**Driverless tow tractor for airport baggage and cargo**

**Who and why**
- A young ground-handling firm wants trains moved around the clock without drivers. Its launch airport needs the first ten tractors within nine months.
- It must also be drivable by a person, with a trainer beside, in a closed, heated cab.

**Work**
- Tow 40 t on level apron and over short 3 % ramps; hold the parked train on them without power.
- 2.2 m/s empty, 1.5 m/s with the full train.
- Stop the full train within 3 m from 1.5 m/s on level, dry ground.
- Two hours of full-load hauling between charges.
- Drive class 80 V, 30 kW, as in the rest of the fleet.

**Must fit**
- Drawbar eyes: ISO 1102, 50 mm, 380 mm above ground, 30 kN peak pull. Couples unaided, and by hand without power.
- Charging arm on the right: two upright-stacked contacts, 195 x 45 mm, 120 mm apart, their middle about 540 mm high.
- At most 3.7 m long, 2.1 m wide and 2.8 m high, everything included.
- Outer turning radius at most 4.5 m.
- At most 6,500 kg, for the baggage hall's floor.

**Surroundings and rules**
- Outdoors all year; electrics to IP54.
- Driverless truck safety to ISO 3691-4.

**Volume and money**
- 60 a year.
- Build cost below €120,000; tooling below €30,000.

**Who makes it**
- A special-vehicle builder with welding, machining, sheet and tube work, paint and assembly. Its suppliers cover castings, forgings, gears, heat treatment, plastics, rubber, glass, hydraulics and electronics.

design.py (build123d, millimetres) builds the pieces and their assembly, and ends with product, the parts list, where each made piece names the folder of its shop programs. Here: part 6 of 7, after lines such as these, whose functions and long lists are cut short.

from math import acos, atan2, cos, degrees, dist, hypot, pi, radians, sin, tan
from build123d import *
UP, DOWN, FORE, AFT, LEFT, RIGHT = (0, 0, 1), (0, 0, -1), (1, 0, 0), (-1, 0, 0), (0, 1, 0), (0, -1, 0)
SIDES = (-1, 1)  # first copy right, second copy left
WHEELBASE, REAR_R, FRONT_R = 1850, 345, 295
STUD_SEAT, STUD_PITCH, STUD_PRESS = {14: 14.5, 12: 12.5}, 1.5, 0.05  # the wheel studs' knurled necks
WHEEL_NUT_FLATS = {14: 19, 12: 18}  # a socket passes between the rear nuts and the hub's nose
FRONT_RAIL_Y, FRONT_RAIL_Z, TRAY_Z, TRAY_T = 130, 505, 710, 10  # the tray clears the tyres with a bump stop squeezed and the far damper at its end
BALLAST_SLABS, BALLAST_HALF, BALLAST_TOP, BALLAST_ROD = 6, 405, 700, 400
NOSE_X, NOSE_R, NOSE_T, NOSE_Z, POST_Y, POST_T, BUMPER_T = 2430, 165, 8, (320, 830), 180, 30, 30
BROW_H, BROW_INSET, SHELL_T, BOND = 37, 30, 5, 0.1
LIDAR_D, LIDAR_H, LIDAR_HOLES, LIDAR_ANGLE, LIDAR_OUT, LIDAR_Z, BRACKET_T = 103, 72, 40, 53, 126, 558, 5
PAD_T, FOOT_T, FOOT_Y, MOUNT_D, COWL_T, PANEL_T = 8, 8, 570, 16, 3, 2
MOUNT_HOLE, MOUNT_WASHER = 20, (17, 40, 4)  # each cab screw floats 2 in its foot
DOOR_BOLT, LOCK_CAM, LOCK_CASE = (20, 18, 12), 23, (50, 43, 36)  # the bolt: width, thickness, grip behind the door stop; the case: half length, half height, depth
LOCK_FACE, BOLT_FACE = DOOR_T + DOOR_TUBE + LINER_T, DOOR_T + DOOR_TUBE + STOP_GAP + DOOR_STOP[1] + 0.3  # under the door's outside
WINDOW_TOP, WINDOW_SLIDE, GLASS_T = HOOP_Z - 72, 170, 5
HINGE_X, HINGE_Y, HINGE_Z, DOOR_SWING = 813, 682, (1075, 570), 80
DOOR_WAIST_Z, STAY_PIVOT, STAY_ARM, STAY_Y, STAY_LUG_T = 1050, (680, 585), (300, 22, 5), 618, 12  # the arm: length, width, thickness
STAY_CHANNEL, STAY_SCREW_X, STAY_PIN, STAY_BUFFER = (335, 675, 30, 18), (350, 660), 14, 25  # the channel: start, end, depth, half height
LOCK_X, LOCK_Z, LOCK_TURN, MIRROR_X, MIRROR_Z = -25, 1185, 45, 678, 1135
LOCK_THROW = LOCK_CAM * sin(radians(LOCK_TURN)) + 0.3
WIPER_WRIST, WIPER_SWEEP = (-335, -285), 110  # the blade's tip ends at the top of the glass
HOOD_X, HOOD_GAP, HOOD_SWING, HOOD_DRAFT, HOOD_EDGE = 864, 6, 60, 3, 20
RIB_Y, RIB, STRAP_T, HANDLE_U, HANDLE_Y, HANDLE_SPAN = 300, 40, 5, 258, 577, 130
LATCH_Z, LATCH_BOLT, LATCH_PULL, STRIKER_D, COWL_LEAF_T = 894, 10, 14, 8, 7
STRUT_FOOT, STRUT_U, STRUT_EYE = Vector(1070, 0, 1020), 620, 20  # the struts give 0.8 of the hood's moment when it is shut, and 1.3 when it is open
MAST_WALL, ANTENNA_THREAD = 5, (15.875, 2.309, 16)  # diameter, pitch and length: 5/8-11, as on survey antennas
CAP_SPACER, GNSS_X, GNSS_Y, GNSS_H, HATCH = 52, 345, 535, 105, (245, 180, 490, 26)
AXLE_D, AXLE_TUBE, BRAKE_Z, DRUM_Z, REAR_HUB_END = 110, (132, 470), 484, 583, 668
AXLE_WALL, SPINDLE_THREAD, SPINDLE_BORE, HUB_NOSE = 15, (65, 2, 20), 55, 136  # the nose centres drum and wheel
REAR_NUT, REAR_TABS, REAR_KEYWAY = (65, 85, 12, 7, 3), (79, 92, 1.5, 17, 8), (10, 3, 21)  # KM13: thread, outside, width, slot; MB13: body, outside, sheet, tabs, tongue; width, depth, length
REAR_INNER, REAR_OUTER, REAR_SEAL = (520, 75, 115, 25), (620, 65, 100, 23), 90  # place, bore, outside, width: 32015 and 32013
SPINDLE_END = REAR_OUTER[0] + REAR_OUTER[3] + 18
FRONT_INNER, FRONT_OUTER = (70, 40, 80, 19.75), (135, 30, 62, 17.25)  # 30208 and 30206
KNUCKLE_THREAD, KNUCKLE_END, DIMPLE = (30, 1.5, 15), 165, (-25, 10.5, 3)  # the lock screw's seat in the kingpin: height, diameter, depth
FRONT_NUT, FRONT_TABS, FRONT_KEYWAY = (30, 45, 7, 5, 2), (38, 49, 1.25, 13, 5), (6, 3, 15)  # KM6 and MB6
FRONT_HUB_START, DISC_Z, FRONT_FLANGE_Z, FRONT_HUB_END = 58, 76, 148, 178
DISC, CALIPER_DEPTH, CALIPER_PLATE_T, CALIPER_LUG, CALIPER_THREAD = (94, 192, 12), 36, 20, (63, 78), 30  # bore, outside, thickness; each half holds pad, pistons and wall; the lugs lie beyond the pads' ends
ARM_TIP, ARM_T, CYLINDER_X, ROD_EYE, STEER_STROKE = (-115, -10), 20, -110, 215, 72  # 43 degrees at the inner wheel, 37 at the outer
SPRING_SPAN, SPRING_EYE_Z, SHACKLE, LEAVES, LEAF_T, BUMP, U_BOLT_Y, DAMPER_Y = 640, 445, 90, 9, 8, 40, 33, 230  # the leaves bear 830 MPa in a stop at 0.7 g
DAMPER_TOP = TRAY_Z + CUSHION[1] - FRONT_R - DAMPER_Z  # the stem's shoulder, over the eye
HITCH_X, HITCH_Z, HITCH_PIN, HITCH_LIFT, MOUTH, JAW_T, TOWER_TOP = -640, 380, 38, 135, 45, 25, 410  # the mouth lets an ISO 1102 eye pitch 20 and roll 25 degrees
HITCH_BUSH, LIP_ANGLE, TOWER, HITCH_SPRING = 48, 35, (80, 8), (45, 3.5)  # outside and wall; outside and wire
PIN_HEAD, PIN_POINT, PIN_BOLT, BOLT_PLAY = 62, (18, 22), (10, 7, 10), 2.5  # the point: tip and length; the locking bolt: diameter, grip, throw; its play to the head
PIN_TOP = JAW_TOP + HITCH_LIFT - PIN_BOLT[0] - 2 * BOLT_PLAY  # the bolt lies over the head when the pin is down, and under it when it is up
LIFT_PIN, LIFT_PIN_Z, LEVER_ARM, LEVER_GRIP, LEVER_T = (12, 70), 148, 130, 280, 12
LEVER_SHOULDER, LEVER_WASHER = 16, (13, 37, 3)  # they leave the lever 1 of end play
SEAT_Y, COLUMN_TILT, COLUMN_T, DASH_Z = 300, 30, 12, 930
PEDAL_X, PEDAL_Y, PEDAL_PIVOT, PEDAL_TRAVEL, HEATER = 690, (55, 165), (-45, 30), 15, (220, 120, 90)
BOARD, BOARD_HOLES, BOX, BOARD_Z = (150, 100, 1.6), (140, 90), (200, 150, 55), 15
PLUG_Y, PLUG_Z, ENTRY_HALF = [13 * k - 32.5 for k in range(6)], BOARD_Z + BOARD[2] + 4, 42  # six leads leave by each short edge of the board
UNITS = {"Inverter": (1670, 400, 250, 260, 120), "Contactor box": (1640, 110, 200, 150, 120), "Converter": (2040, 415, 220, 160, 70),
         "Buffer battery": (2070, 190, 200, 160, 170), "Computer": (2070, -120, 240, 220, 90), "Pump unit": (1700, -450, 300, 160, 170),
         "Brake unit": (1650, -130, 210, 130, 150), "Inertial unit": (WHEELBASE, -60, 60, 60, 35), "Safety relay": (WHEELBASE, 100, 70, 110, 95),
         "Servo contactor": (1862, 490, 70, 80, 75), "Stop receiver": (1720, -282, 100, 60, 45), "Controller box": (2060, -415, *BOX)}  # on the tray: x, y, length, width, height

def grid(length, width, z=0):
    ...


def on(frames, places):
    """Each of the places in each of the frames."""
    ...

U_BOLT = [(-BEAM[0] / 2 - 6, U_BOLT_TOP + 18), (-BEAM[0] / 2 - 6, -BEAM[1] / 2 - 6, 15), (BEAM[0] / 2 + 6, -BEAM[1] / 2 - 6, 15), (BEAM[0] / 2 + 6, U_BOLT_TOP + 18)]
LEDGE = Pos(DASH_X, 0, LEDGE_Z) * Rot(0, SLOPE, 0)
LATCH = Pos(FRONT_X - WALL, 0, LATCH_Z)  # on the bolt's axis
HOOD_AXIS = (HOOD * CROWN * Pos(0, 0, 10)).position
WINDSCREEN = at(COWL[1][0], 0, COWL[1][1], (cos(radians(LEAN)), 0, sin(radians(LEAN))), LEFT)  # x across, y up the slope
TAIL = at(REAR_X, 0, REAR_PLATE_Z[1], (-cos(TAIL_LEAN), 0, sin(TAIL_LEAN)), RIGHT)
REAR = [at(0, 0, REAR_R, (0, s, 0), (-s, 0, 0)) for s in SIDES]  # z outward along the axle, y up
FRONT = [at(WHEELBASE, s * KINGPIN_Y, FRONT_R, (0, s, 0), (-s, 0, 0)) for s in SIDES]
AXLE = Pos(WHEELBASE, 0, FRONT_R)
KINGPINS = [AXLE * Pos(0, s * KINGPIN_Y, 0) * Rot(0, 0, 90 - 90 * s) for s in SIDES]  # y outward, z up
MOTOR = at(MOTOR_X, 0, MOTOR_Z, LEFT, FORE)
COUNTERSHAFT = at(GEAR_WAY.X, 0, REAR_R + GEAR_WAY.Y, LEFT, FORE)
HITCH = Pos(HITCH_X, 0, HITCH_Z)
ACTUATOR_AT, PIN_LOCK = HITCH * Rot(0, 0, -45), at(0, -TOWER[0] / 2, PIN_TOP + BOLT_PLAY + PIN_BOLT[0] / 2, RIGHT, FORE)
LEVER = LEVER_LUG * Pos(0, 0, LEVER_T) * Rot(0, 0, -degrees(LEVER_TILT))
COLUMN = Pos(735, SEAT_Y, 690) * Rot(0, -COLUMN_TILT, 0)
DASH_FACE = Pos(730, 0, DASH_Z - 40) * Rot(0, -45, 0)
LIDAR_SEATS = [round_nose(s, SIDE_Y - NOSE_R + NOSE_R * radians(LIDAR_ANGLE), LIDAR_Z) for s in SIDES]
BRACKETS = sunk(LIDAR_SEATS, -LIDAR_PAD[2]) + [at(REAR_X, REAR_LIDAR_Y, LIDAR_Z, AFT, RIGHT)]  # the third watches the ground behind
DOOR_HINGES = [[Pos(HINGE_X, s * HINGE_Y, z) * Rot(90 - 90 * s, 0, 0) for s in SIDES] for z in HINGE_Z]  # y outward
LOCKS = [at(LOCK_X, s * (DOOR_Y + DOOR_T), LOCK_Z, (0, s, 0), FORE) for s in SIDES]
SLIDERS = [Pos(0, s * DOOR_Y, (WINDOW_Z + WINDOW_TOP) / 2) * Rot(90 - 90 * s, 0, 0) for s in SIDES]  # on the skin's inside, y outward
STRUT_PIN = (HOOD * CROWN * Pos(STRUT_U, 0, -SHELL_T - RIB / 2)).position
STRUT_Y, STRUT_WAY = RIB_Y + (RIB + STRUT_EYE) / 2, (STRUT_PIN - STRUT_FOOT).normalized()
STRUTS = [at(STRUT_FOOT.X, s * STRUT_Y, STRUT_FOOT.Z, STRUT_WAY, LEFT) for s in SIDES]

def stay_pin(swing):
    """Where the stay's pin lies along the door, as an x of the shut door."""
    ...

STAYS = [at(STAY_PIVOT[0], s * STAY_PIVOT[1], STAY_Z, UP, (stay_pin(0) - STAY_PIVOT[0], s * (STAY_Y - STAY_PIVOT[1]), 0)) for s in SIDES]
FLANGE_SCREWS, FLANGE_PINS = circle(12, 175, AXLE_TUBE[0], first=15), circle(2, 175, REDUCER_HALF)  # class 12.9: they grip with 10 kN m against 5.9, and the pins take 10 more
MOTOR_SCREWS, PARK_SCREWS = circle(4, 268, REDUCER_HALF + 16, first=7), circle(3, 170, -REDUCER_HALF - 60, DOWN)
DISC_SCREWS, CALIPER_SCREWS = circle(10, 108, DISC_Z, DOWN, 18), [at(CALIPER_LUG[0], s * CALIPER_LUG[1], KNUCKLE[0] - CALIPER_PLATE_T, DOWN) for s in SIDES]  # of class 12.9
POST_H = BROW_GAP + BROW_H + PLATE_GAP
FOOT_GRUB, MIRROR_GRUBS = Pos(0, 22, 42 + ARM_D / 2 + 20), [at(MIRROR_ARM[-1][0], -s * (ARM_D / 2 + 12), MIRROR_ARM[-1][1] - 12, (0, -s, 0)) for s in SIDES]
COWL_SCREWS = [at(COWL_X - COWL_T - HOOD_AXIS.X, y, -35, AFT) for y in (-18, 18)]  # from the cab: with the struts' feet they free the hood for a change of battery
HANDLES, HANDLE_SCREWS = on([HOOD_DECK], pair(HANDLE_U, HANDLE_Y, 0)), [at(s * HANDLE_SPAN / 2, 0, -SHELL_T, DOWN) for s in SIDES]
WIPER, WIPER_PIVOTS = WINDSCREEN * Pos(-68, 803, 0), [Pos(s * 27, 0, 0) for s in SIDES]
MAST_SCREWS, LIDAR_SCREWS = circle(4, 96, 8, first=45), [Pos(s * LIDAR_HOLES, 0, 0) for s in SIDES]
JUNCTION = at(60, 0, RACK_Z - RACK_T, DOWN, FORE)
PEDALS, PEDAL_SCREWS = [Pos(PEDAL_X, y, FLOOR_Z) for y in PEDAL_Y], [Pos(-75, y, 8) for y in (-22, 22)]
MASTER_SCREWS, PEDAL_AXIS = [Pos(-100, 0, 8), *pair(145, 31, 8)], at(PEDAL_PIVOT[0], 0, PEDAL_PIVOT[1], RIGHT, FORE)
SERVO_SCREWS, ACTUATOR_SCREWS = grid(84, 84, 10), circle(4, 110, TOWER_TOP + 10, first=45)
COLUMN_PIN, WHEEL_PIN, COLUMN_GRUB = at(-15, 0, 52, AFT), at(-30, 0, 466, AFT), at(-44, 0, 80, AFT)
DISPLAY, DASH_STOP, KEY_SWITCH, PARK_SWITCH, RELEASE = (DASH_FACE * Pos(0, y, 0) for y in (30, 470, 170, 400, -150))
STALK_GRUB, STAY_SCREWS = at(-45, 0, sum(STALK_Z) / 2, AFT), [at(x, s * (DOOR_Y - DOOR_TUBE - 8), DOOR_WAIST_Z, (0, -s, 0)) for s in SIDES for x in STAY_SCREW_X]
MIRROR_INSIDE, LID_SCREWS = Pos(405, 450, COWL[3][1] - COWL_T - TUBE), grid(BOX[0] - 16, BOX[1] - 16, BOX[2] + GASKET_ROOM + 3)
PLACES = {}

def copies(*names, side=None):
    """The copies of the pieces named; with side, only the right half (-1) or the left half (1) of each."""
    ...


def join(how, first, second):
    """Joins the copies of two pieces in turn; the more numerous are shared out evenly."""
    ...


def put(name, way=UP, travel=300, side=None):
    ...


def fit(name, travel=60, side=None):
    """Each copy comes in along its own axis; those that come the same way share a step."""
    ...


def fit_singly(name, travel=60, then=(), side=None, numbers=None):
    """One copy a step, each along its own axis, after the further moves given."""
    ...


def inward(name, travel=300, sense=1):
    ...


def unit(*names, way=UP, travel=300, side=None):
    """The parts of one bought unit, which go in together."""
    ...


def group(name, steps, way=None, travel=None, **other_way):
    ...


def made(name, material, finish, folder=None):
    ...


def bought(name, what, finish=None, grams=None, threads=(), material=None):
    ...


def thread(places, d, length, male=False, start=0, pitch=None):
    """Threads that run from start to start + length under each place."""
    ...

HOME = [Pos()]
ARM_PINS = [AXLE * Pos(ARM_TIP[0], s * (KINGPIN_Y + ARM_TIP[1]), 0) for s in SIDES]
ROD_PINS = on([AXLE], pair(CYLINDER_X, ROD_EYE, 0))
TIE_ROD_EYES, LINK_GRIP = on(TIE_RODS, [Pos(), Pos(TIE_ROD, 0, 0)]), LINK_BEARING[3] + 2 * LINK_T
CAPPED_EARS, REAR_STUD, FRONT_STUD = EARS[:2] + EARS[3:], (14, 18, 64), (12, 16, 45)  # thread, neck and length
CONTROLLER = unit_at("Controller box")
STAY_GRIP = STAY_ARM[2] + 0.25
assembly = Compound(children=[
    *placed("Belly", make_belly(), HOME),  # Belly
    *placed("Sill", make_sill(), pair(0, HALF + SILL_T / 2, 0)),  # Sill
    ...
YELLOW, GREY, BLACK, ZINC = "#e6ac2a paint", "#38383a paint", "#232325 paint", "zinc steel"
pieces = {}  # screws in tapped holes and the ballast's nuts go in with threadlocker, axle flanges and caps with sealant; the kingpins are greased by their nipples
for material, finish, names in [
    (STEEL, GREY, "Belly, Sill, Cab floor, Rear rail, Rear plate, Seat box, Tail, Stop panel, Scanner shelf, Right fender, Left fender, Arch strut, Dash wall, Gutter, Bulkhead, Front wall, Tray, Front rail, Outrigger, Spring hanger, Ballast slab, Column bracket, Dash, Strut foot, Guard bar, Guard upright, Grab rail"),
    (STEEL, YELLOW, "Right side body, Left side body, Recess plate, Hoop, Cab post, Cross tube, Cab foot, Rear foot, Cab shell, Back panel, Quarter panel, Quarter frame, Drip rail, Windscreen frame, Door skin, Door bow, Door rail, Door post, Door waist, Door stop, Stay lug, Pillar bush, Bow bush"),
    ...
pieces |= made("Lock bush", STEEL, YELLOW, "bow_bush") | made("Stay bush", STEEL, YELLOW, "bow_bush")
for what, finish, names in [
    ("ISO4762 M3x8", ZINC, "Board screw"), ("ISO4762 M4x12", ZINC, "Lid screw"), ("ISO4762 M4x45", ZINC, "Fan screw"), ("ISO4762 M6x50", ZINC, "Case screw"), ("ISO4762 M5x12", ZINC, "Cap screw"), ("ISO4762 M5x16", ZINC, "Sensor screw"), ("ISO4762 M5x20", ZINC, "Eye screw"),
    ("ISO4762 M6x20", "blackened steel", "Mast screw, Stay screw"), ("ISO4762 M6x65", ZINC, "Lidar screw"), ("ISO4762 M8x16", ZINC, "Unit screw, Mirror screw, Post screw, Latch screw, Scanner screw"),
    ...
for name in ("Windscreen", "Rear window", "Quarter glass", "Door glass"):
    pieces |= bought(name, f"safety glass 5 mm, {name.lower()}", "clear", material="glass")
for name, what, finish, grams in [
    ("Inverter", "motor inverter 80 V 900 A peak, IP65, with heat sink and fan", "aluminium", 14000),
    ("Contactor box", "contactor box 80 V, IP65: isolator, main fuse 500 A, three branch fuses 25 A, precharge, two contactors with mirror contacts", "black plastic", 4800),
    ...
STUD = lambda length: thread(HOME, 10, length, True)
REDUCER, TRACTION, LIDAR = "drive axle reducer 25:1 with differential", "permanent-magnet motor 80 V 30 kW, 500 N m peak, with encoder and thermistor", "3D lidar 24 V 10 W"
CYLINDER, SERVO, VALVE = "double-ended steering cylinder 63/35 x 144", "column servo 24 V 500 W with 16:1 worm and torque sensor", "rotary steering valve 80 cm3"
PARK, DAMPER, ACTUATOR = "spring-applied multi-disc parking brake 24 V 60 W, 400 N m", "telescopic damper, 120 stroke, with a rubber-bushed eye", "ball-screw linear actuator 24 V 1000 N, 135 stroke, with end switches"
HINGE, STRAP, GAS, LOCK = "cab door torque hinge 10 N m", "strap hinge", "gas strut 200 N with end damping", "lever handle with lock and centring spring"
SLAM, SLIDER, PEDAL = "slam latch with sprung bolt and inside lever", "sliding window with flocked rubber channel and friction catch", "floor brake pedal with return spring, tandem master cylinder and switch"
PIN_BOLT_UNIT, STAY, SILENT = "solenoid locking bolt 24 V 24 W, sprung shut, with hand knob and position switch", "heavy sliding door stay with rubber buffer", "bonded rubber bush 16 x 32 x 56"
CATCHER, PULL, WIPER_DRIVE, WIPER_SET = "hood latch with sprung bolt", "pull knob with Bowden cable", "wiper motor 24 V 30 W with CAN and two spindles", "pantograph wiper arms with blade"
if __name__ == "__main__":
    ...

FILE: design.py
    for entry in [
        bought("Side plug", "rubber blanking plug 22", "black rubber", 5, material="rubber"), bought("Cowl plug", "rubber blanking plug 10", "black rubber", material="rubber"), bought("Header plug", "rubber blanking plug 10", "#e6ac2a rubber", material="rubber"),
        bought("Safety edge", "rubber safety edge 30 x 25 with contact strip and end resistor", "#232325 rubber", 900, material="rubber EPDM"),
        bought("Cap edge", "flexible rubber safety edge 16 x 20 with looped contact strip, for a rim of 214", "#232325 rubber", 220, material="rubber EPDM"),
        *[bought(name, STAY, "aluminium", 650) for name in ("Right stay channel", "Left stay channel")], bought("Stay buffer", STAY, "black rubber", material="rubber"), bought("Stay arm", STAY, ZINC, material="mild steel S235"),
        bought("Stay pin", "shoulder screw 12 x 5, M10", ZINC, threads=thread(HOME, 10, 12, True, STAY_GRIP)),
        *[bought(f"{name} grommet", f"rubber grommet {size}", "black rubber", material="rubber") for name, size in (("Loom", "50 x 12"), ("Tail", "24 x 12"), ("Skirt", "24 x 3"), ("Lidar", "16 x 25"), ("Antenna", "10 x 3"), ("Edge", "10 x 8"))],
        *[bought(f"{name} grommet", f"membrane grommet {size}", "black rubber", material="rubber") for name, size in (("Tray", "50 x 10"), ("Sensor", "50 x 10"), ("Hose", "50 x 10"), ("Roof", "24 x 3"))],
        *[bought(f"{name} seal", f"self-adhesive EPDM strip {size}", "black rubber", material="rubber EPDM") for name, size in (("Cowl", "12 x 18"), ("Back", "10 x 14"), ("Side", "10 x 10"), ("Pillar", "20 x 4.5"), ("Hood", "12 x 7.5"))],
        bought("Entry strip", "split cable entry grommet, six ways", "black rubber", material="rubber"),
        bought("Door seal", "self-adhesive EPDM door seal 16 x 12.5", "black rubber", 250, material="rubber EPDM"), *[bought(name, "self-adhesive foam strip 10 x 8.5", "black rubber", material="foam") for name in ("Stop strip", "Lower stop strip")],
        bought("Cab screw", "shoulder screw 16 x 20, M12", ZINC, threads=thread(HOME, 12, 18, True, MOUNT_WASHER[2] + FOOT_T + PAD_T)),
        bought("Latch case", CATCHER, ZINC, 350), bought("Latch bolt", CATCHER, "steel", 25), bought("Striker", "latch striker on a bonding plate", ZINC, material="mild steel S235"),
        bought("Release bush", PULL, "chrome", 60, STUD(17)), bought("Release knob", PULL, "black plastic", 25),
        bought("Corner camera", "camera 24 V 3 W on a ball foot", "#232325 plastic", 500, thread(HOME, 10, 24, True, POST_H + 1)), bought("Side camera", "side camera 24 V 3 W", "#232325 plastic", 350, STUD(NOSE_T + 14)),
        bought("Headlamp", "LED headlamp 24 V 30 W", "#b8b8b8 plastic", 700, STUD(26)), bought("Work lamp", "LED work lamp 24 V 24 W", "#2c2c2e plastic", 900, STUD(26)),
        bought("Signal lamp", "LED direction indicator 24 V 6 W", "#19191a plastic", 500, STUD(26)), bought("Nose camera", "front camera 24 V 3 W", "black plastic", 300, STUD(26)),
        bought("Radar", "radar 24 V 5 W", "black plastic", 450, STUD(26)), bought("Horn", "horn 24 V 48 W", "black plastic", 350, STUD(26)),
        *[bought(name, "ultrasonic sensor M24 24 V", "#19191a plastic", 60, thread(HOME, 24, 36, True, pitch=1.5)) for name in ("Nose sonar", "Fender sonar")],
        bought("Lidar", LIDAR, "#e4e4e8 paint", 760, thread([q * Rot(180, 0, 0) for q in LIDAR_SCREWS] + [Pos(0, 0, LIDAR_H)], 6, 14)), bought("Lidar window", LIDAR, "#27379c plastic", 70),
        bought("Reducer housing", REDUCER, GREY, None, thread(on(REAR, FLANGE_SCREWS), 12, 24, start=22) + thread(on([MOTOR], MOTOR_SCREWS), 12, 24, start=16) + thread(on([MOTOR], PARK_SCREWS), 8, 20, start=60), "ductile iron"),
        *[bought(name, REDUCER, "steel") for name in ("Reducer input", "Countershaft", "Differential", "Reducer output")],
        bought("Motor stator", TRACTION, "aluminium", 52000), bought("Motor rotor", TRACTION, "steel", 30000), bought("Parking brake", PARK, "blackened steel", 11000), bought("Parking brake disc", PARK, "steel", 1200),
        bought("Drum brake", "hydraulic drum brake 300 x 65", "blackened steel", 8500), bought("Brake drum", "brake drum 300", "#4a4542 paint", material="cast iron"),
        bought("Brake disc", "brake disc 192 x 12", "steel", material="cast iron"), bought("Caliper", "four-piston brake caliper with sintered pads", "blackened steel", None, thread(CALIPER_SCREWS, 16, CALIPER_THREAD, start=CALIPER_PLATE_T), "ductile iron"),
        bought("Rear seal", "lip seal 90 x 115 x 12", "black rubber", 70, material="rubber NBR"), bought("Front seal", "lip seal 55 x 80 x 10", "black rubber", 45, material="rubber NBR"),
        bought("Kingpin seal", "lip seal 35 x 41 x 4", "black rubber", 3, material="rubber NBR"), bought("Grease nipple", "DIN71412 grease nipple M6", ZINC, threads=thread(HOME, 6, 5.5, True)),
        *[bought(f"{end} stud", f"press-in wheel stud M{d} x 1.5 x {length}, class 10.9", "blackened steel", threads=thread(HOME, d, length - neck, True, neck, STUD_PITCH)) for end, (d, neck, length) in (("Rear", REAR_STUD), ("Front", FRONT_STUD))],
        *[bought(f"{end} wheel nut", f"flanged wheel nut M{d} x 1.5, {WHEEL_NUT_FLATS[d]} across flats, class 10", ZINC, threads=thread([Pos(0, 0, d + 3)], d, d + 3, pitch=STUD_PITCH)) for end, d in (("Rear", 14), ("Front", 12))],
        *[bought(f"{end} locknut", f"locknut {size}", "steel", threads=thread([Pos(0, 0, z + width + tabs[2] + ring_nut[2])], ring_nut[0], ring_nut[2], pitch=pitch))
          for end, size, ring_nut, tabs, (z, _, _, width), pitch in (("Rear", "KM13", REAR_NUT, REAR_TABS, REAR_OUTER, SPINDLE_THREAD[1]), ("Front", "KM6", FRONT_NUT, FRONT_TABS, FRONT_OUTER, KNUCKLE_THREAD[1]))],
        bought("Rear rim", "wheel 28x9-15, eight holes on 165.1", "chrome", 30000), bought("Rear tyre", "wheel 28x9-15, eight holes on 165.1", "#2a2a2c rubber", 55000, material="rubber"),
        bought("Front rim", "wheel 6.50-10, five holes on 139.7", "chrome", 12000), bought("Front tyre", "wheel 6.50-10, five holes on 139.7", "#2a2a2c rubber", 26000, material="rubber"),
        bought("Angle sensor", "absolute angle sensor 24 V", "black plastic", 120),
        bought("Steering cylinder", CYLINDER, BLACK, 6000), bought("Steering rod", CYLINDER, "chrome", 3800),
        *[bought(name, "fitted bolt 20 x 43, M16, class 12.9", "blackened steel", threads=thread(HOME, 16, 29, True, LINK_GRIP - 1)) for name in ("Rod pin", "Arm pin")],
        *[bought(name, "ISO7379 shoulder screw 10 x 20, M8", ZINC, threads=thread(HOME, 8, 13, True, STRUT_EYE)) for name in ("Lower strut pin", "Upper strut pin")],
        bought("Leaf pack", "semi-elliptic leaf spring, 9 leaves 48 x 8 on an M12 centre bolt, 640 between rubber-bushed eyes", BLACK, material="spring steel"),
        bought("U bolt", "square U-bolt M12, class 10.9", ZINC, threads=thread([Pos(x, 0, z) for x, z in (U_BOLT[0], U_BOLT[3])], 12, 30, True)),
        bought("Bump stop", "rubber bump stop M10", "black rubber", 140, STUD(16), "rubber"),
        bought("Damper tube", DAMPER, BLACK, 1200), bought("Damper rod", DAMPER, "chrome", 500, thread([Pos(0, 0, DAMPER_TOP + 22)], 12, 22, True)),
        bought("Damper bush", DAMPER, "black rubber", material="rubber"), bought("Damper sleeve", DAMPER, "steel"),
        *[bought(name, "rubber cushion 40 x 18 for a damper's stem", "black rubber", material="rubber") for name in ("Lower cushion", "Upper cushion")],
        bought("Shackle bush", SILENT, "black rubber", material="rubber"), bought("Shackle sleeve", SILENT, "steel"),
        bought("Eye sensor", "flat inductive sensor 24 V, 20 mm range, for flush mounting in steel", "black plastic", 110),
        made("Hitch spring", "spring steel", "blackened steel"),
        bought("Actuator", ACTUATOR, "aluminium", 2800), bought("Actuator rod", ACTUATOR, "chrome", 500, thread([Pos(0, 0, PIN_TOP)], 12, 13, True)),
        bought("Lock solenoid", PIN_BOLT_UNIT, ZINC, 650, thread(HOME, 24, TOWER[1], True, pitch=1.5)), bought("Locking bolt", PIN_BOLT_UNIT, "steel", 190),
        bought("Lever screw", "ISO7379 shoulder screw 12 x 16, M10", ZINC, threads=thread(HOME, 10, 12, True, LEVER_SHOULDER)),
        bought("Tail lamp", "LED tail, stop and direction lamp 24 V 12 W", "red plastic", 300, STUD(32)), bought("Tail camera", "rear camera 24 V 3 W", "black plastic", 300, STUD(32)),
        bought("Stop button", "emergency stop button 22, two contacts", "red plastic", 70, thread(HOME, 22, 12, True, pitch=1.5)), bought("Key switch", "key switch 22", "chrome", 70, thread(HOME, 22, 12, True, pitch=1.5)),
        bought("Parking switch", "rotary switch 22, two positions, two contacts", "red plastic", 60, thread(HOME, 22, 12, True, pitch=1.5)),
        bought("Column switch", "steering column switch 24 V with CAN: direction lever, and stalk for lamps, indicators, wiper and horn", "black plastic", 550, thread([STALK_GRUB], 8, 20)),
        *[bought(name, "panel nut M22 x 1.5", ZINC, threads=thread([Pos(0, 0, 6)], 22, 6, pitch=1.5)) for name in ("Panel nut", "Lock nut")],
        bought("Battery", "lithium iron phosphate battery 80 V 600 Ah in a steel case, with fuse, protection, thermistors, insulation monitor and charging contactor", "#44484e paint", 900000),
        bought("Controller box", "die-cast box 200 x 150 x 55 with two entry slots", "aluminium", 700, thread(grid(*BOARD_HOLES, BOARD_Z), 3, 8) + thread(LID_SCREWS, 4, 14, start=3)),
        bought("Seat", "driver's seat with belt and seat switch", "#3c3c40 plastic", 14000), bought("Pedal", "two-track accelerator pedal 5 V", "black plastic", 900),
        bought("Master cylinder", PEDAL, "aluminium", 1700), bought("Brake pedal", PEDAL, "black paint", 900), bought("Heater", "cab heater and demister 80 V 1200 W with fan, thermostat and thermal fuse", "black paint", 2200),
        bought("Steering valve", VALVE, BLACK, 5000, thread(SERVO_SCREWS, 8, 20, start=10 + COLUMN_T)), bought("Valve spool", VALVE, "steel", 400),
        bought("Column servo", SERVO, "aluminium", 4200, thread([COLUMN_GRUB], 8, 22, start=-2)), bought("Servo output", SERVO, "steel", 600), bought("Steering wheel", "steering wheel 370", "black plastic", 1600),
        bought("Display", "touch display 24 V 6 W", "black plastic", 500, STUD(17)), bought("Inside mirror", "inside mirror with adhesive foot", "#3c3c40 plastic", 400),
        bought("Wiper motor", WIPER_DRIVE, "black paint", 1400, thread(on(WIPER_PIVOTS, [Pos(0, 0, 12)]), 16, 14, True, pitch=1)),
        bought("Wiper nut", "panel nut M16 x 1", "blackened steel", threads=thread([Pos(0, 0, 6)], 16, 6, pitch=1)),
        bought("Wiper spindle", WIPER_DRIVE, "steel", 30), bought("Wiper arm", WIPER_SET, "black paint", 150), bought("Wiper blade", WIPER_SET, "black paint", 150),
        bought("Upper pillar leaf", HINGE, BLACK, 330), bought("Upper door leaf", HINGE, BLACK, 290), bought("Lower pillar leaf", HINGE, YELLOW, 330), bought("Lower door leaf", HINGE, YELLOW, 290),
        bought("Lock body", LOCK, BLACK, 150, thread(HOME, 22, 30, True, pitch=1.5)), bought("Lock handle", LOCK, BLACK, 300),
        bought("Lock case", SLAM, BLACK, 450), bought("Lock bolt", SLAM, "steel", 180), bought("Inside lever", SLAM, BLACK, 160),
        bought("Window channel", SLIDER, "black rubber", material="rubber EPDM"), bought("Sliding glass", SLIDER, "clear", material="glass"), bought("Window catch", SLIDER, "black plastic", 20),
        bought("Right mirror", "right mirror head 300 x 210", "#232325 plastic", 900, thread(MIRROR_GRUBS[:1], 6, 12)), bought("Left mirror", "left mirror head 300 x 210", "#232325 plastic", 900, thread(MIRROR_GRUBS[1:], 6, 12)),
        bought("Cowl leaf", STRAP, YELLOW, 200, thread(COWL_SCREWS, 6, COWL_LEAF_T, start=COWL_T)), bought("Hood strap", STRAP, YELLOW, 210), bought("Handle", f"bow handle {HANDLE_SPAN}, tapped M6", "#d9c48c paint", 150, thread(HANDLE_SCREWS, 6, 14, start=SHELL_T)),
        bought("Strut tube", GAS, BLACK, 220), bought("Strut rod", GAS, "chrome", 140), bought("Eye bolt", "DIN580 eye bolt M12", BLACK, 180, thread(HOME, 12, 20.5, True)),
        bought("Rack camera", "stereo camera 24 V 5 W", "#19191a plastic", 500, thread([Pos(0, 0, 18)], 10, 18, True)), bought("Front camera", "stereo camera 24 V 5 W", "#d8d8dc paint", 500, thread([Pos(0, 0, 18)], 10, 18, True)),
        bought("Antenna", "RTK satellite antenna, 5/8-11", "white plastic", 450, thread([Pos(0, 0, 24)], ANTENNA_THREAD[0], 19, pitch=ANTENNA_THREAD[1])),
        bought("Radio", "radio modem 24 V 8 W with built-in antennas", "#19191a plastic", 800, STUD(17)), bought("Beacon", "amber LED warning beacon 24 V 10 W with a smoked lens", "#19191a plastic", 500, STUD(17)),
        bought("Reversing alarm", "reversing alarm 24 V 3 W", "#19191a plastic", 200, STUD(17)), bought("Roof junction", "sealed sensor hub 24 V 6 W with network switch", "#19191a plastic", 900, STUD(17)),
    ]:
        pieces |= entry
    for name, top, (d, pitch, length) in [("Spindle", SPINDLE_END, SPINDLE_THREAD), ("Knuckle", KNUCKLE_END, KNUCKLE_THREAD), ("Antenna post", GNSS_H + 20, ANTENNA_THREAD)]:
        pieces[name]["threads"] = thread([Pos(0, 0, top)], d, length, True, pitch=pitch)

    HAND = {-1: "right", 1: "left"}
    bodies = {"frame": ["Belly-1"], "rotor": copies("Motor rotor", "Reducer input", "Parking brake disc"), "countershaft": ["Countershaft-1"], "differential": ["Differential-1"],
              "steering rod": copies("Steering rod", "Rod race"), "hitch pin": copies("Hitch pin", "Lifting pin", "Actuator rod", "Hitch spring"),
              "hitch lever": ["Hitch lever-1"], "locking bolt": ["Locking bolt-1"], "brake pedal": ["Brake pedal-1"],
              "front axle": copies("Beam", "Ear", "Cylinder pad", "Kingpin bush", "Kingpin seal", "Grease nipple", "Kingpin cap", "Cap screw", "Thrust seat", "Angle sensor", "Sensor screw", "Steering cylinder", "Cylinder screw",
                                   "Spring plate", "Spring seat", "U bolt", "U bolt nut", "Damper tube", "Damper bush", "Damper sleeve", "Damper bolt", "Eye nut"),
              "steering wheel": copies("Steering wheel", "Wheel pin", "Column shaft", "Column pin", "Column inner ring", "Servo output", "Valve spool"),
              "hood": copies("Hood", "Hood rib", "Hood strap", "Strap screw", "Handle", "Handle screw", "Upper strut pin", "Striker"), "latch bolt": ["Latch bolt-1"], "release knob": ["Release knob-1"],
              "wiper": ["Wiper spindle-2", "Wiper arm-2"], "wiper idler": ["Wiper spindle-1", "Wiper arm-1"], "wiper blade": ["Wiper blade-1"]}
    TAIL_OUT, DASH_OUT, COLUMN_UP, GLASS_OUT = Plane(TAIL).z_dir, Plane(DASH_FACE).z_dir, Plane(COLUMN).z_dir, Plane(WINDSCREEN).z_dir
    WRISTS = on(PLACES["Wiper blade"], WIPER_PIVOTS)
    # Accelerator, key, switches, stop buttons, brake shoes and pads are drawn at rest, and the shackles at their static angle, though all of them move
    joints = [{"name": "rotor", "type": "hinge", "on": "frame", "moves": "rotor", "at": list(MOTOR.position), "axis": LEFT},
              {"name": "countershaft", "type": "hinge", "on": "frame", "moves": "countershaft", "at": list(COUNTERSHAFT.position), "axis": LEFT},
              {"name": "drive", "type": "hinge", "on": "frame", "moves": "differential", "at": [0, 0, REAR_R], "axis": LEFT},
              {"name": "springs", "type": "slide", "on": "frame", "moves": "front axle", "at": list(AXLE.position), "axis": UP, "range": [-BUMP, BUMP]},  # the axle also rolls on its two packs and the dampers' rubbers
              {"name": "steer", "type": "slide", "on": "front axle", "moves": "steering rod", "at": list(PLACES["Steering rod"][0].position), "axis": RIGHT, "range": [-STEER_STROKE, STEER_STROKE]},
              {"name": "steering wheel", "type": "hinge", "on": "frame", "moves": "steering wheel", "at": list(COLUMN.position), "axis": list(Plane(COLUMN).z_dir), "range": [-700, 700]},  # oil ties it to "steer", 37 mm a turn
              {"name": "hitch", "type": "slide", "on": "frame", "moves": "hitch pin", "at": list(HITCH.position), "axis": UP, "range": [0, HITCH_LIFT], "after": {"pin lock": PIN_BOLT[2]}},
              {"name": "pin lock", "type": "slide", "on": "frame", "moves": "locking bolt", "at": list((HITCH * PIN_LOCK).position), "axis": RIGHT, "range": [0, PIN_BOLT[2]]},
              {"name": "hitch lever", "type": "hinge", "on": "frame", "moves": "hitch lever", "at": list((LEVER * Pos(0, 0, LEVER_T / 2)).position), "axis": AFT},
              {"name": "brake pedal", "type": "hinge", "on": "frame", "moves": "brake pedal", "at": list((PEDALS[1] * PEDAL_AXIS).position), "axis": LEFT, "range": [0, PEDAL_TRAVEL], "holds_by": ["Master cylinder-1", "Brake pedal-1"]},
              {"name": "hood", "type": "hinge", "on": "frame", "moves": "hood", "at": list(HOOD_AXIS), "axis": RIGHT, "range": [0, HOOD_SWING], "after": {"hood release": LATCH_PULL}, "holds_by": ["Strut tube-1", "Strut rod-1"]},
              {"name": "hood release", "type": "slide", "on": "frame", "moves": "release knob", "at": list(RELEASE.position), "axis": list(DASH_OUT), "range": [0, LATCH_PULL], "holds_by": "hand"},
              {"name": "hood latch", "type": "slide", "on": "frame", "moves": "latch bolt", "at": list(LATCH.position), "axis": RIGHT},
              {"name": "wiper", "type": "hinge", "on": "frame", "moves": "wiper", "at": list(PLACES["Wiper spindle"][1].position), "axis": list(GLASS_OUT), "range": [0, WIPER_SWEEP]},
              {"name": "wiper idler", "type": "hinge", "on": "frame", "moves": "wiper idler", "at": list(PLACES["Wiper spindle"][0].position), "axis": list(GLASS_OUT)},
              {"name": "wiper blade", "type": "hinge", "on": "wiper", "moves": "wiper blade", "at": list((WRISTS[1] * Pos(0, 0, 28)).position), "axis": list(GLASS_OUT)}]
    stops = [{"joint": "springs", "at": BUMP, "between": ["Ear-1", "Bump stop-1"]}, {"joint": "springs", "at": -BUMP, "between": ["Damper tube-1", "Damper rod-1"]},
             *[{"joint": "steer", "at": s * STEER_STROKE, "between": ["Steering rod-1", "Steering cylinder-1"]} for s in SIDES],
             {"joint": "hitch", "at": 0, "between": ["Hitch pin-1", "Hitch jaw-2"]}, {"joint": "hitch", "at": HITCH_LIFT, "between": ["Actuator rod-1", "Actuator-1"]},
             {"joint": "hood", "at": 0, "between": ["Hood-1", "Hood seal-1"]}, {"joint": "hood", "at": HOOD_SWING, "between": ["Strut rod-1", "Strut tube-1"]},
             *[{"joint": "pin lock", "at": end, "between": ["Locking bolt-1", "Lock solenoid-1"]} for end in (0, PIN_BOLT[2])],
             *[{"joint": "brake pedal", "at": end, "between": ["Brake pedal-1", "Master cylinder-1"]} for end in (0, PEDAL_TRAVEL)],
             *[{"joint": "hood release", "at": end, "between": ["Release knob-1", "Release bush-1"]} for end in (0, LATCH_PULL)]]
    loops = [{"between": ["wiper blade", "wiper idler"], "at": list((WRISTS[0] * Pos(0, 0, 28)).position), "axis": list(GLASS_OUT)},
             {"between": ["hitch lever", "hitch pin"], "type": "slot", "at": list((LEVER * Pos(hypot(LEVER_ARM, HITCH_LIFT / 2), 0, LEVER_T / 2)).position), "axis": AFT, "along": list(Plane(LEVER).x_dir)}]
    for k, s in enumerate(SIDES):
        hand, n = HAND[s], k + 1
        for body, names in {
            "rear wheel": "Reducer output, Half shaft, Drive flange, Axle cap, Drive screw, Drive dowel, Rear hub, Rear seal, Rear inner cup, Rear outer cup, Rear stud, Brake drum, Rear rim, Rear tyre, Rear wheel nut",
            "knuckle": "Knuckle, Steering arm, Caliper plate, Kingpin, Lock screw, Thrust race, Front inner cone, Front outer cone, Front tab washer, Front locknut, Caliper, Caliper screw, Arm race",
            "front wheel": "Front hub, Front seal, Front inner cup, Front outer cup, Hub cap, Brake disc, Disc screw, Front stud, Front rim, Front tyre, Front wheel nut",
            "tie rod": "Tie rod, Rod ball, Arm ball, Rod pin, Arm pin, Link washer, Link nut", "strut": "Strut tube", "strut rod": "Strut rod", "handle": "Lock handle, Inside lever", "bolt": "Lock bolt", "window": "Sliding glass, Window catch", "stay": "Stay arm",
            "door": "Door skin, Door bow, Bow bush, Door rail, Door post, Door waist, Door liner, Window frame, Door glass, Window channel, Upper door leaf, Lower door leaf, Leaf screw, Lock body, Lock nut, Lock bush, Lock case, Case screw, "
                    "Stay bush, Stay buffer, Stay screw, Mirror foot, Mirror screw, Mirror arm, Arm set screw, Mirror set screw",
        }.items():
            bodies[f"{hand} {body}"] = copies(*names.split(", "), side=s)
        bodies[f"{hand} door"] += copies(f"{hand.title()} mirror", f"{hand.title()} stay channel")
        bodies[f"{hand} knuckle"] += copies("Sensor magnet") * k
        for kind, body, carrier, place, axis, more in [
            ("hinge", "rear wheel", "frame", REAR[k] * Pos(0, 0, DRUM_Z), LEFT, {}), ("hinge", "knuckle", "front axle", KINGPINS[k], UP, {}),
            ("hinge", "front wheel", f"{hand} knuckle", FRONT[k] * Pos(0, 0, FRONT_FLANGE_Z), LEFT, {}), ("hinge", "tie rod", "steering rod", ROD_PINS[k], UP, {}),
            ("hinge", "strut rod", "frame", STRUTS[k], LEFT, {}), ("slide", "strut", f"{hand} strut rod", STRUTS[k], list(STRUT_WAY), {}), ("hinge", "stay", "frame", STAYS[k] * Pos(0, 0, STAY_ARM[2] / 2), UP, {}),
            ("hinge", "door", "frame", DOOR_HINGES[0][k], (0, 0, -s), {"range": [0, DOOR_SWING], "after": {f"{hand} handle": LOCK_TURN}, "holds_by": [f"Upper pillar leaf-{n}", f"Upper door leaf-{n}"]}),
            ("slide", "bolt", f"{hand} door", LOCKS[k] * Pos(-40, 0, -BOLT_FACE - DOOR_BOLT[1] / 2), FORE, {"range": [0, LOCK_THROW]}),
            ("slide", "window", f"{hand} door", SLIDERS[k] * Pos(100, -5, 0), FORE, {"range": [0, WINDOW_SLIDE], "holds_by": [f"Window channel-{n}", f"Sliding glass-{n}"]}),
            ("hinge", "handle", f"{hand} door", LOCKS[k], LEFT, {"range": [-LOCK_TURN, LOCK_TURN], "holds_by": [f"Lock body-{n}", f"Lock handle-{n}"]}),
        ]:
            joints.append({"name": f"{hand} {body}", "type": kind, "on": carrier, "moves": f"{hand} {body}", "at": list(place.position), "axis": axis, **more})
        stops += [*[{"joint": f"{hand} door", "at": 0, "between": [f"Door post-{n}", f"{strip_name}-{n}"]} for strip_name in ("Stop strip", "Lower stop strip")],
                  {"joint": f"{hand} door", "at": DOOR_SWING, "between": [f"Stay arm-{n}", f"Stay buffer-{n}"]},
                  *[{"joint": f"{hand} bolt", "at": end, "between": [f"Lock bolt-{n}", f"Lock case-{n}"]} for end in (0, LOCK_THROW)],
                  *[{"joint": f"{hand} handle", "at": t * LOCK_TURN, "between": [f"Lock handle-{n}", f"Lock body-{n}"]} for t in SIDES],
                  *[{"joint": f"{hand} window", "at": end, "between": [f"Sliding glass-{n}", f"Window channel-{n}"]} for end in (0, WINDOW_SLIDE)]]
        loops += [{"between": [f"{hand} tie rod", f"{hand} knuckle"], "at": list(ARM_PINS[k].position), "axis": UP},
                  {"between": [f"{hand} strut", "hood"], "at": [STRUT_PIN.X, s * STRUT_Y, STRUT_PIN.Z], "axis": LEFT},
                  {"between": [f"{hand} door", f"{hand} stay"], "type": "slot", "at": [stay_pin(0), s * STAY_Y, DOOR_WAIST_Z - STAY_CHANNEL[3] / 2], "axis": UP, "along": FORE}]

    joins = []
    for how, rows in {
        "weld": "Belly: Sill, Dash wall, Bulkhead, Rear rail, Seat box; Rear plate: Rear rail, Tail, Scanner shelf, Right fender, Left fender; Seat box: Rear rail, Right fender, Left fender; Tail: Right fender, Left fender, Stop panel;"
                "Cab floor: Sill, Seat box, Dash wall; Dash wall: Gutter; Arch strut: Sill; Arch strut-1: Right fender; Arch strut-2: Left fender; Front rail: Bulkhead, Front wall, Tray, Outrigger, Spring hanger; Tray: Bulkhead, Front wall, Outrigger;"
                "Right side body: Dash wall, Bulkhead, Front wall, Tray, Sill-1, Recess plate-1; Left side body: Dash wall, Bulkhead, Front wall, Tray, Sill-2, Recess plate-2;"
                "Nose plate: Nose shelf, Nose post, Centre panel, Lidar pad; Nose shelf: Nose post, Camera post, Plate post, Brow post; Axle tube: Axle flange, Spindle, Saddle; Beam: Ear, Cylinder pad, Spring seat; Knuckle: Steering arm, Caliper plate;"
                "Hitch plate: Hitch jaw, Hitch funnel; Hitch jaw: Hitch lip; Spring tower: Hitch jaw-2, Tower flange, Lever lug; Hoop: Cab post, Cab foot, Cab shell, Back panel, Quarter panel, Drip rail, Grab rail, Stay lug, Pillar bush;"
                "Door stop-1: Cab post-2; Door stop-2: Cab post-4; Rear foot-1: Cab post-1; Rear foot-2: Cab post-3; Cross tube-1: Cab post-1, Cab post-3, Guard upright, Back panel; Cross tube-2: Hoop, Guard upright, Cab shell; Cross tube-3: Hoop, Cab shell;"
                "Guard bar: Cab post-1, Cab post-3, Guard upright-1, Guard upright-2, Guard upright-3, Guard upright-4; Quarter panel: Cab post, Quarter frame; Cab shell: Windscreen frame;"
                "Hoop-1: Rack foot-1, Rack foot-3; Hoop-2: Rack foot-2, Rack foot-4; Door skin: Door bow, Door rail, Door post, Door waist, Lock bush; Door bow: Door rail, Door post, Door waist, Bow bush; Door post: Door rail, Door waist; Door waist: Stay bush;"
                "Rack: Hatch, Mast plate, Side camera arm, Front camera arm; Mast tube: Mast foot, Mast head",
        "press": "Axle flange: Flange pin; Drive flange: Drive dowel; Rear hub: Rear seal, Rear inner cup, Rear outer cup, Rear stud, Drive dowel; Front hub: Front seal, Front inner cup, Front outer cup, Front stud, Hub cap; Ear: Kingpin bush, Kingpin seal;"
                 "Steering rod: Rod race; Steering arm: Arm race; Front rail: Shackle bush; Hitch jaw: Hitch bush; Hitch pin: Lifting pin;"
                 "Column tube: Column outer ring; Column shaft: Wheel pin, Column inner ring; Servo output: Column pin; Wiper spindle: Wiper arm",
        "snap": "Right side body: Side plug-1, Side plug-2, Side plug-3; Left side body: Side plug-4, Side plug-5, Side plug-6; Front wall: Loom grommet-1, Loom grommet-2, Loom grommet-3;"
                "Seat box: Loom grommet-4, Tail grommet-2, Tail grommet-3; Tray: Tray grommet, Sensor grommet, Hose grommet; Tail: Tail grommet-1; Cab shell: Roof grommet, Cowl plug, Header plug; Nose plate: Lidar grommet, Edge grommet; Rack: Antenna grommet, Skirt grommet",
        "glue": "Bumper: Safety edge; Corner cap-1: Cap edge-1; Corner cap-2: Cap edge-2; Dash wall: Cowl seal; Cab shell: Windscreen; Back panel: Rear window, Back seal; Quarter panel: Quarter glass, Side seal; Window frame: Door skin, Door glass; Door skin: Window channel; Cross tube-3: Inside mirror; Door waist: Door liner;"
                "Hood: Hood rib, Striker; Right side body: Hood seal-1; Left side body: Hood seal-2; Hoop: Door seal, Pillar seal; Door stop: Stop strip, Lower stop strip; Kingpin-2: Sensor magnet",
    }.items():
        for row in rows.split(";"):
            first, others = row.strip().split(": ")
            joins += [pairing for second in others.split(", ") for pairing in join(how, first, second)]

    def rear_corner(s):
        out, n, hand = (0, s, 0), (s + 3) // 2, HAND[s]
        return [*group(f"{hand} axle tube", put("Axle tube", side=s) + put("Axle flange", (0, -s, 0), side=s) + put("Saddle", side=s) + put("Spindle", out, side=s), out, 100), *fit_singly("Flange pin", side=s),
                *[step for k in range(12 * n - 11, 12 * n + 1) for step in fit_singly("Flange screw", 60, [(250, 0, -250)] if k == 17 else [], numbers=[k])],  # one lies under the motor
                *put("Drum brake", out, side=s), *fit("Drum brake screw", side=s),
                *group(f"{hand} rear hub", put("Rear hub", side=s) + unit("Rear inner cup", "Rear inner cone", way=(0, -s, 0), side=s) + put("Rear seal", (0, -s, 0), side=s) + fit("Rear stud", 150, s), out, 300),
                *unit("Rear outer cup", "Rear outer cone", way=out, side=s), *put("Rear tab washer", out, side=s), *put("Rear locknut", out, side=s), *put("Brake drum", out, side=s), *put("Half shaft", out, 750, s),
                *put("Drive flange", out, side=s), *fit("Drive dowel", side=s), *put("Axle cap", out, side=s), *fit("Drive screw", side=s)]

    def front_corner(s):
        out, hand = (0, s, 0), HAND[s]
        hub = put("Front hub", side=s) + fit("Front stud", 110, s) + unit("Front inner cup", "Front inner cone", way=(0, -s, 0), side=s) + [step for name in ("Front seal", "Brake disc") for step in put(name, (0, -s, 0), side=s)]
        return [*group(f"{hand} knuckle", put("Knuckle", side=s) + put("Steering arm", AFT, side=s) + put("Caliper plate", FORE, side=s) + unit("Arm race", "Arm ball", side=s), out, 300),
                *unit("Thrust race", "Thrust seat", way=out, side=s),
                *put("Kingpin", side=s), *fit("Lock screw", side=s), *group(f"{hand} front hub", hub + fit("Disc screw", side=s), out, 300),
                *unit("Front outer cup", "Front outer cone", way=out, side=s), *put("Front tab washer", out, side=s), *put("Front locknut", out, side=s), *put("Hub cap", out, side=s), *put("Caliper", FORE, side=s), *fit("Caliper screw", side=s),
                *put("Tie rod", AFT, side=s), *fit("Rod pin", 100, s), *fit("Arm pin", 100, s), *fit("Link washer", side=s), *fit("Link nut", side=s)]

    def through_screen(*names, side):
        return [{"put": copies(*names, side=side), "path": [[0, -80 * side, 0], [200, -60 * side, 400], [1200, 0, 0]]}]

    def door(s):
        out, inner, hand = (0, s, 0), (0, -s, 0), HAND[s]
        steps = [step for name in ("Door skin", "Door bow", "Bow bush", "Door rail", "Door post", "Door waist", "Lock bush", "Stay bush") for step in put(name, inner, side=s)] + put("Window frame", out, side=s) + put("Door glass", inner, side=s)
        steps += unit("Window channel", "Sliding glass", "Window catch", way=inner, side=s)
        steps += unit("Lock body", "Lock handle", way=out, side=s) + fit("Lock nut", side=s) + put("Mirror foot", out, side=s) + fit("Mirror screw", side=s) + put("Mirror arm", side=s) + fit("Arm set screw", side=s)
        steps += put(f"{hand.title()} mirror") + fit("Mirror set screw", side=s)
        steps += unit("Upper pillar leaf", "Upper door leaf", way=out, side=s) + unit("Lower pillar leaf", "Lower door leaf", way=out, side=s) + fit("Leaf screw", side=s) + put("Door liner", inner, side=s)
        steps += unit(f"{hand.title()} stay channel-1", f"Stay buffer-{(s + 3) // 2}", f"Stay arm-{(s + 3) // 2}", way=inner) + fit("Stay screw", side=s)
        return [*group(f"{hand} door", steps, out, 400), *fit("Pillar screw", side=s), *fit_singly("Stay pin", 40, [(-100, -150 * s, 450), (1200, 0, 0)], side=s),
                *through_screen("Lock case", "Lock bolt", "Inside lever", side=s), *through_screen("Case screw", side=s)]

    def each(way, names, travel=300):
        return [step for name in names.split(", ") for step in put(name, way, travel)]

    def fitted(names, travel=60):
        return [step for name in names.split(", ") for step in fit(name, travel)]

    def some(name, numbers, way, travel=300):
        return [{"put": [f"{name}-{k}" for k in numbers], "from": list(way), "travel": travel}]

    def lidar(n):
        out = Plane(BRACKETS[n - 1]).z_dir
        return [*some("Lidar bracket", [n], out), *some("Bracket screw", range(4 * n - 3, 4 * n + 1), out, 60), *unit(f"Lidar-{n}", f"Lidar window-{n}", way=DOWN if n < 3 else out), *some("Corner cap", [n], UP), *some("Corner cap screw", [2 * n - 1, 2 * n], UP),
                *(some("Cap edge", [n], UP, 100) if n < 3 else [])]

    OVER_DECK = [(250, 0, 0), (0, 0, 400)]
    order = [
        *put("Belly"), *inward("Sill"), *each(UP, "Dash wall, Bulkhead, Rear rail", 900), *put("Rear plate", AFT), *each(UP, "Seat box, Cab floor, Tail", 900), *put("Right fender", RIGHT), *put("Left fender", LEFT),
        *inward("Arch strut"), *each(FORE, "Front rail, Front wall"), *put("Spring hanger", DOWN), *put("Tray", UP, 500), *put("Outrigger", DOWN, 500), *put("Gutter"), *put("Stop panel", TAIL_OUT), *put("Scanner shelf", AFT),
        *[step for s in SIDES for step in group(f"{HAND[s]} side", put(f"{HAND[s].title()} side body") + put("Recess plate", (0, -s, 0), side=s), (0, s, 0), 300)], *fit("Side plug"),
        *some("Loom grommet", [1, 2, 3], FORE), *fit_singly("Loom grommet", 40, OVER_DECK, numbers=[4]), *each(UP, "Tray grommet, Sensor grommet, Hose grommet, Cowl seal"),
        *[step for s in SIDES for step in unit("Shackle bush", "Shackle sleeve", way=(0, s, 0), travel=100, side=s)],
        *some("Tail grommet", [1], TAIL_OUT), *fit_singly("Tail grommet", 30, OVER_DECK, numbers=[2, 3]),
        *[step for k in range(BALLAST_SLABS) for step in some("Ballast slab", [k + 1], DOWN, 600)], *put("Ballast rod", AFT, 450), *fit("Ballast nut"),
        *group("drive axle", unit("Reducer housing", "Reducer input", "Countershaft", "Differential", "Reducer output") + unit("Motor stator", "Motor rotor", way=LEFT) + fit("Motor screw") + unit("Parking brake", "Parking brake disc", way=RIGHT)
               + fit("Parking brake screw", 100) + rear_corner(-1) + rear_corner(1), DOWN, 700), *fit("Saddle bolt", 150), *fit("Bump stop"),
        *group("front axle", put("Beam") + fitted("Ear, Kingpin seal, Kingpin bush, Grease nipple") + put("Cylinder pad", AFT) + put("Spring seat", DOWN) + unit("Steering cylinder", "Steering rod", way=AFT) + fit("Cylinder screw")
               + unit("Rod race", "Rod ball", side=-1) + unit("Rod race", "Rod ball", side=1) + front_corner(-1) + front_corner(1) + fitted("Kingpin cap, Cap screw")
               + each(UP, "Sensor magnet, Angle sensor, Sensor screw, Leaf pack, Spring plate") + put("U bolt", DOWN) + put("U bolt nut")
               + [step for s in SIDES for step in unit("Damper tube", "Damper rod", "Damper bush", "Damper sleeve", way=FORE, side=s)] + fit("Damper bolt", 160) + fit("Eye nut", 30) + put("Lower cushion"), DOWN, 500),
        *put("Shackle", DOWN), *fit("Spring bolt", 100), *fitted("Spring nut, Upper cushion, Damper washer, Damper nut"),
        *[step for s in SIDES for end in ("Rear", "Front") for step in unit(f"{end} rim", f"{end} tyre", way=(0, s, 0), side=s)], *fitted("Rear wheel nut, Front wheel nut"),
        *group("hitch", put("Hitch plate") + each(AFT, "Hitch funnel, Hitch jaw, Hitch lip") + some("Hitch bush", [1], DOWN) + some("Hitch bush", [2], UP) + each(UP, "Spring tower, Tower flange") + put("Lever lug", AFT)
               + each(AFT, "Eye sensor, Eye screw") + each(UP, "Hitch pin, Hitch spring", 550) + unit("Actuator", "Actuator rod") + fit_singly("Actuator screw", 300)
               + each(AFT, "Lifting pin, Hitch lever, Lever washer, Lever screw") + unit("Lock solenoid", "Locking bolt", way=RIGHT), AFT, 300), *fit("Hitch screw", 80),
        *fitted("Tail lamp, Tail camera, Fender sonar"), *fit_singly("Tail nut", 30, OVER_DECK), *some("Stop button", [1, 2], TAIL_OUT), *fit_singly("Panel nut", 40, OVER_DECK, numbers=[1, 2]),
        *fitted("Headlamp, Work lamp, Signal lamp, Nose camera, Radar, Horn"), *fit_singly("Wall nut", 40, [(-100, 0, 100), (0, 0, 400)], numbers=[1, 2, 7]), *fit_singly("Wall nut", 40, [(0, 0, -400)], numbers=[3, 4, 5, 6, 8, 9]),
        *group("nose", put("Nose plate") + each(AFT, "Nose shelf, Nose post") + put("Centre panel", FORE) + each(UP, "Camera post, Plate post, Brow post") + fit("Nose sonar") + fit("Edge grommet")
               + [step for k, s in enumerate(SIDES) for step in put("Lidar pad", Plane(LIDAR_SEATS[k]).z_dir, side=s) + lidar(k + 1)] + fit("Lidar grommet") + fit("Side camera") + fit_singly("Camera nut", 40, [(-200, 0, 0)])
               + each(UP, "Brow, Brow washer, Brow screw, Corner plate, Plate screw, Corner camera") + fit("Brow nut", 40), FORE, 300), *lidar(3),
        *fit_singly("Nose bolt", 45, [(0, 0, -300)], numbers=[1, 3]), *fit_singly("Nose bolt", 45, [(0, 0, 400)], numbers=[2, 4]), *put("Bumper", DOWN), *fit("Bumper screw"), *put("Safety edge", FORE),
        *each(DOWN, "Scanner, Scanner screw"), *fit_singly("Fan", 40, [(0, 0, 400)]), *fit_singly("Fan screw", 60, [(0, 0, 400)]),
        *group("charging plate", put("Charging plate") + each(RIGHT, "Charging bar, Bar screw") + fitted("Terminal, Cable lug, Bar washer, Bar nut"), RIGHT, 100), *fitted("Charging plate washer, Charging plate screw"),
        *[step for name in UNITS for step in put(name, UP, 500)], *each(UP, "Unit screw, Controller board, Board screw, Entry strip, Box gasket, Box lid, Lid screw", 80), *put("Battery", UP, 900), *fit("Battery screw"),
        *unit("Latch case", "Latch bolt"), *fit_singly("Latch screw", 40, [(0, 0, 200)]), *put("Hood seal", Plane(LEDGE).z_dir),
        *each(UP, "Seat, Seat screw, Pedal", 60), *unit("Master cylinder", "Brake pedal"), *fitted("Pedal screw, Heater, Heater screw", 30),
        *group("column", put("Column bracket") + unit("Steering valve", "Valve spool", way=-COLUMN_UP) + unit("Column servo", "Servo output", way=COLUMN_UP) + put("Servo screw", COLUMN_UP, 550)
               + group("upper column", put("Column tube") + unit("Column inner ring", "Column outer ring", way=COLUMN_UP) + put("Column shaft", -COLUMN_UP, 550), COLUMN_UP, 300)
               + fit("Column pin", 80) + fit("Column set screw") + put("Column switch", COLUMN_UP) + fit("Switch set screw") + put("Steering wheel", COLUMN_UP) + fit("Wheel pin", 100), UP, 600), *fit("Column bracket screw", 30),
        *group("dash", put("Dash") + each(DASH_OUT, "Display, Key switch, Parking switch") + some("Stop button", [3], DASH_OUT) + unit("Release bush", "Release knob", way=DASH_OUT) + fit("Dash nut") + some("Panel nut", [3, 4, 5], -DASH_OUT), UP, 400), *fit("Dash screw", 30),
        *put("Cab pad", UP, 60),
        *group("cab", some("Hoop", [1], UP) + some("Cab post", [1, 2], RIGHT) + put("Cross tube", LEFT) + some("Hoop", [2], LEFT) + some("Cab post", [3, 4], LEFT) + each(DOWN, "Cab foot, Rear foot")
               + fit("Pillar bush", 80) + put("Guard upright", AFT) + put("Guard bar", FORE) + inward("Grab rail", 100, -1) + inward("Stay lug", 100, -1) + put("Cab shell", (1, 0, 1)) + put("Back panel", AFT) + inward("Quarter panel") + inward("Quarter frame") + inward("Drip rail") + put("Rack foot")
               + inward("Door stop", 200) + inward("Stop strip", 200) + inward("Lower stop strip", 200) + inward("Door seal", 200) + each(DOWN, "Back seal, Side seal") + put("Pillar seal", FORE)
               + put("Windscreen frame", GLASS_OUT) + put("Rear window", AFT) + [{"put": copies("Quarter glass", side=s), "path": [[0, -200 * s, 0], [0, 0, -1200]]} for s in SIDES]
               + unit("Wiper motor", "Wiper spindle", way=-GLASS_OUT, travel=60) + put("Wiper nut", GLASS_OUT)
               + put("Inside mirror", DOWN) + put("Roof grommet") + fitted("Cowl plug, Header plug"), UP, 1200),
        *[step for k, s in enumerate(SIDES) for name in ("Cab washer", "Cab screw") for step in fit_singly(name, 40, [(-200, 0, 100), (0, 400 * s, 0)], numbers=[k + 1]) + fit_singly(name, 40, [(400, 0, 200), (0, 400 * s, 0)], numbers=[k + 3])],
        *group("hood", put("Hood") + fitted("Handle, Handle screw") + each(DOWN, "Hood rib, Striker") + [step for s in SIDES for step in unit("Strut tube", "Strut rod", way=DOWN, side=s)] + fit("Upper strut pin")
               + put("Strut foot", DOWN) + fit("Lower strut pin") + [step for s in SIDES for step in unit("Cowl leaf", "Hood strap", side=s)] + fit("Strap screw"), path=[[35, 0, 0], [0, 0, 400]], aside={"Latch bolt-1": [0, -LATCH_PULL, 0]}),
        *[step for s in SIDES for name in ("Cowl screw", "Foot screw") for step in fit_singly(name, 150, [(0, 800 * s, 0)], side=s)], *door(-1), *door(1), *put("Windscreen", GLASS_OUT), *unit("Wiper arm", "Wiper blade", way=GLASS_OUT),
        *group("rack", each(UP, "Rack, Hatch, Side camera arm, Front camera arm") + fit("Skirt grommet") + each(DOWN, "Mast plate, Rack camera, Front camera, Roof junction") + each(UP, "Radio, Beacon, Reversing alarm, Antenna grommet") + fit("Rack nut")
               + each(UP, "Antenna post, Antenna") + fit("Post screw")
               + group("mast", each(UP, "Mast foot, Mast tube, Mast head") + unit("Lidar-4", "Lidar window-4") + fit("Lidar screw", 80) + each(UP, "Cap spacer, Mast cap, Mast cap screw"), UP, 300)
               + [step for s, numbers in zip(SIDES, ([2, 3], [1, 4])) for step in fit_singly("Mast screw", 110, [(900 * s, 0, 0)], numbers=numbers)], UP, 300), *fit("Eye bolt")]

    def over(x, y, z):
        """A place so high over the tray."""
        return Vector(x, y, TRAY_Z + z)

    def face(name, side, along=0, z=40):
        """A place on a wall of a unit on the tray."""
        x, y, length, width, _ = UNITS[name]
        return over(x + side[0] * length / 2 + along * abs(side[1]), y + side[1] * width / 2 + along * abs(side[0]), z)

    def leave(name, side, along=0, z=40, out=35):
        return [face(name, side, along, z), face(name, side, along, z) + Vector(side) * out]

    def socket(end, k, out):
        """From a socket of the controller board straight out of its box."""
        return [CONTROLLER * Pos(end * x, PLUG_Y[k], PLUG_Z) for x in (BOARD[0] / 2 - 2, BOX[0] / 2 + out)]

    def into(place, depth, run=30):
        """Up to the tail of a unit that reaches so deep behind its place."""
        return [place * Pos(0, 0, -depth - run), place * Pos(0, 0, -depth)]

    def to_floor(lane):
        """Through the bulkhead's right window, down beside the battery and into the duct under the cab's floor."""
        y, low = -565 - 12 * (lane % 6), lane // 6
        return [over(1530, y, 45 + 20 * low), over(1430 - 20 * low, y, 45 + 20 * low), (1430 - 20 * low, y, 308 + 18 * low), (800, y, 308 + 18 * low)]

    def to_axle(lane):
        """On under the floor, and up into the seat box."""
        y, z = -235 - 16 * (lane % 6), 308 + 18 * (lane // 6)
        return to_floor(lane) + [(500, y, z), (300 + z - 308, y, z), (260 + z - 308, y, 560)]

    def to_tail(lane):
        """On over the ballast."""
        return to_axle(lane) + [(200, -235 - 16 * (lane % 6), 716 + 16 * (lane // 6)), (-100, -235 - 16 * (lane % 6), 716 + 16 * (lane // 6))]

    def from_controller(k):
        return socket(-1, k, 75 - 10 * (5 - k)) + [over(1935 - 10 * k, -625 + 12 * k, 30)]

    def to_nose(s, k):
        """From the computer through the front wall's outer window."""
        start, z = leave("Computer", (0, s, 0), 90 - 14 * k, 25), 773 + 8 * k
        return start + [(start[1].X, start[1].Y, z), (2196, start[1].Y + 50 * s, z), (2196, s * 394, z), (2285, s * 394, z)]

    def from_junction(side, along, run=40):
        start = JUNCTION.position + Vector(side[0] * 100 + along * abs(side[1]), side[1] * 80 + along * abs(side[0]), -22)
        return [start, start + Vector(side) * run]
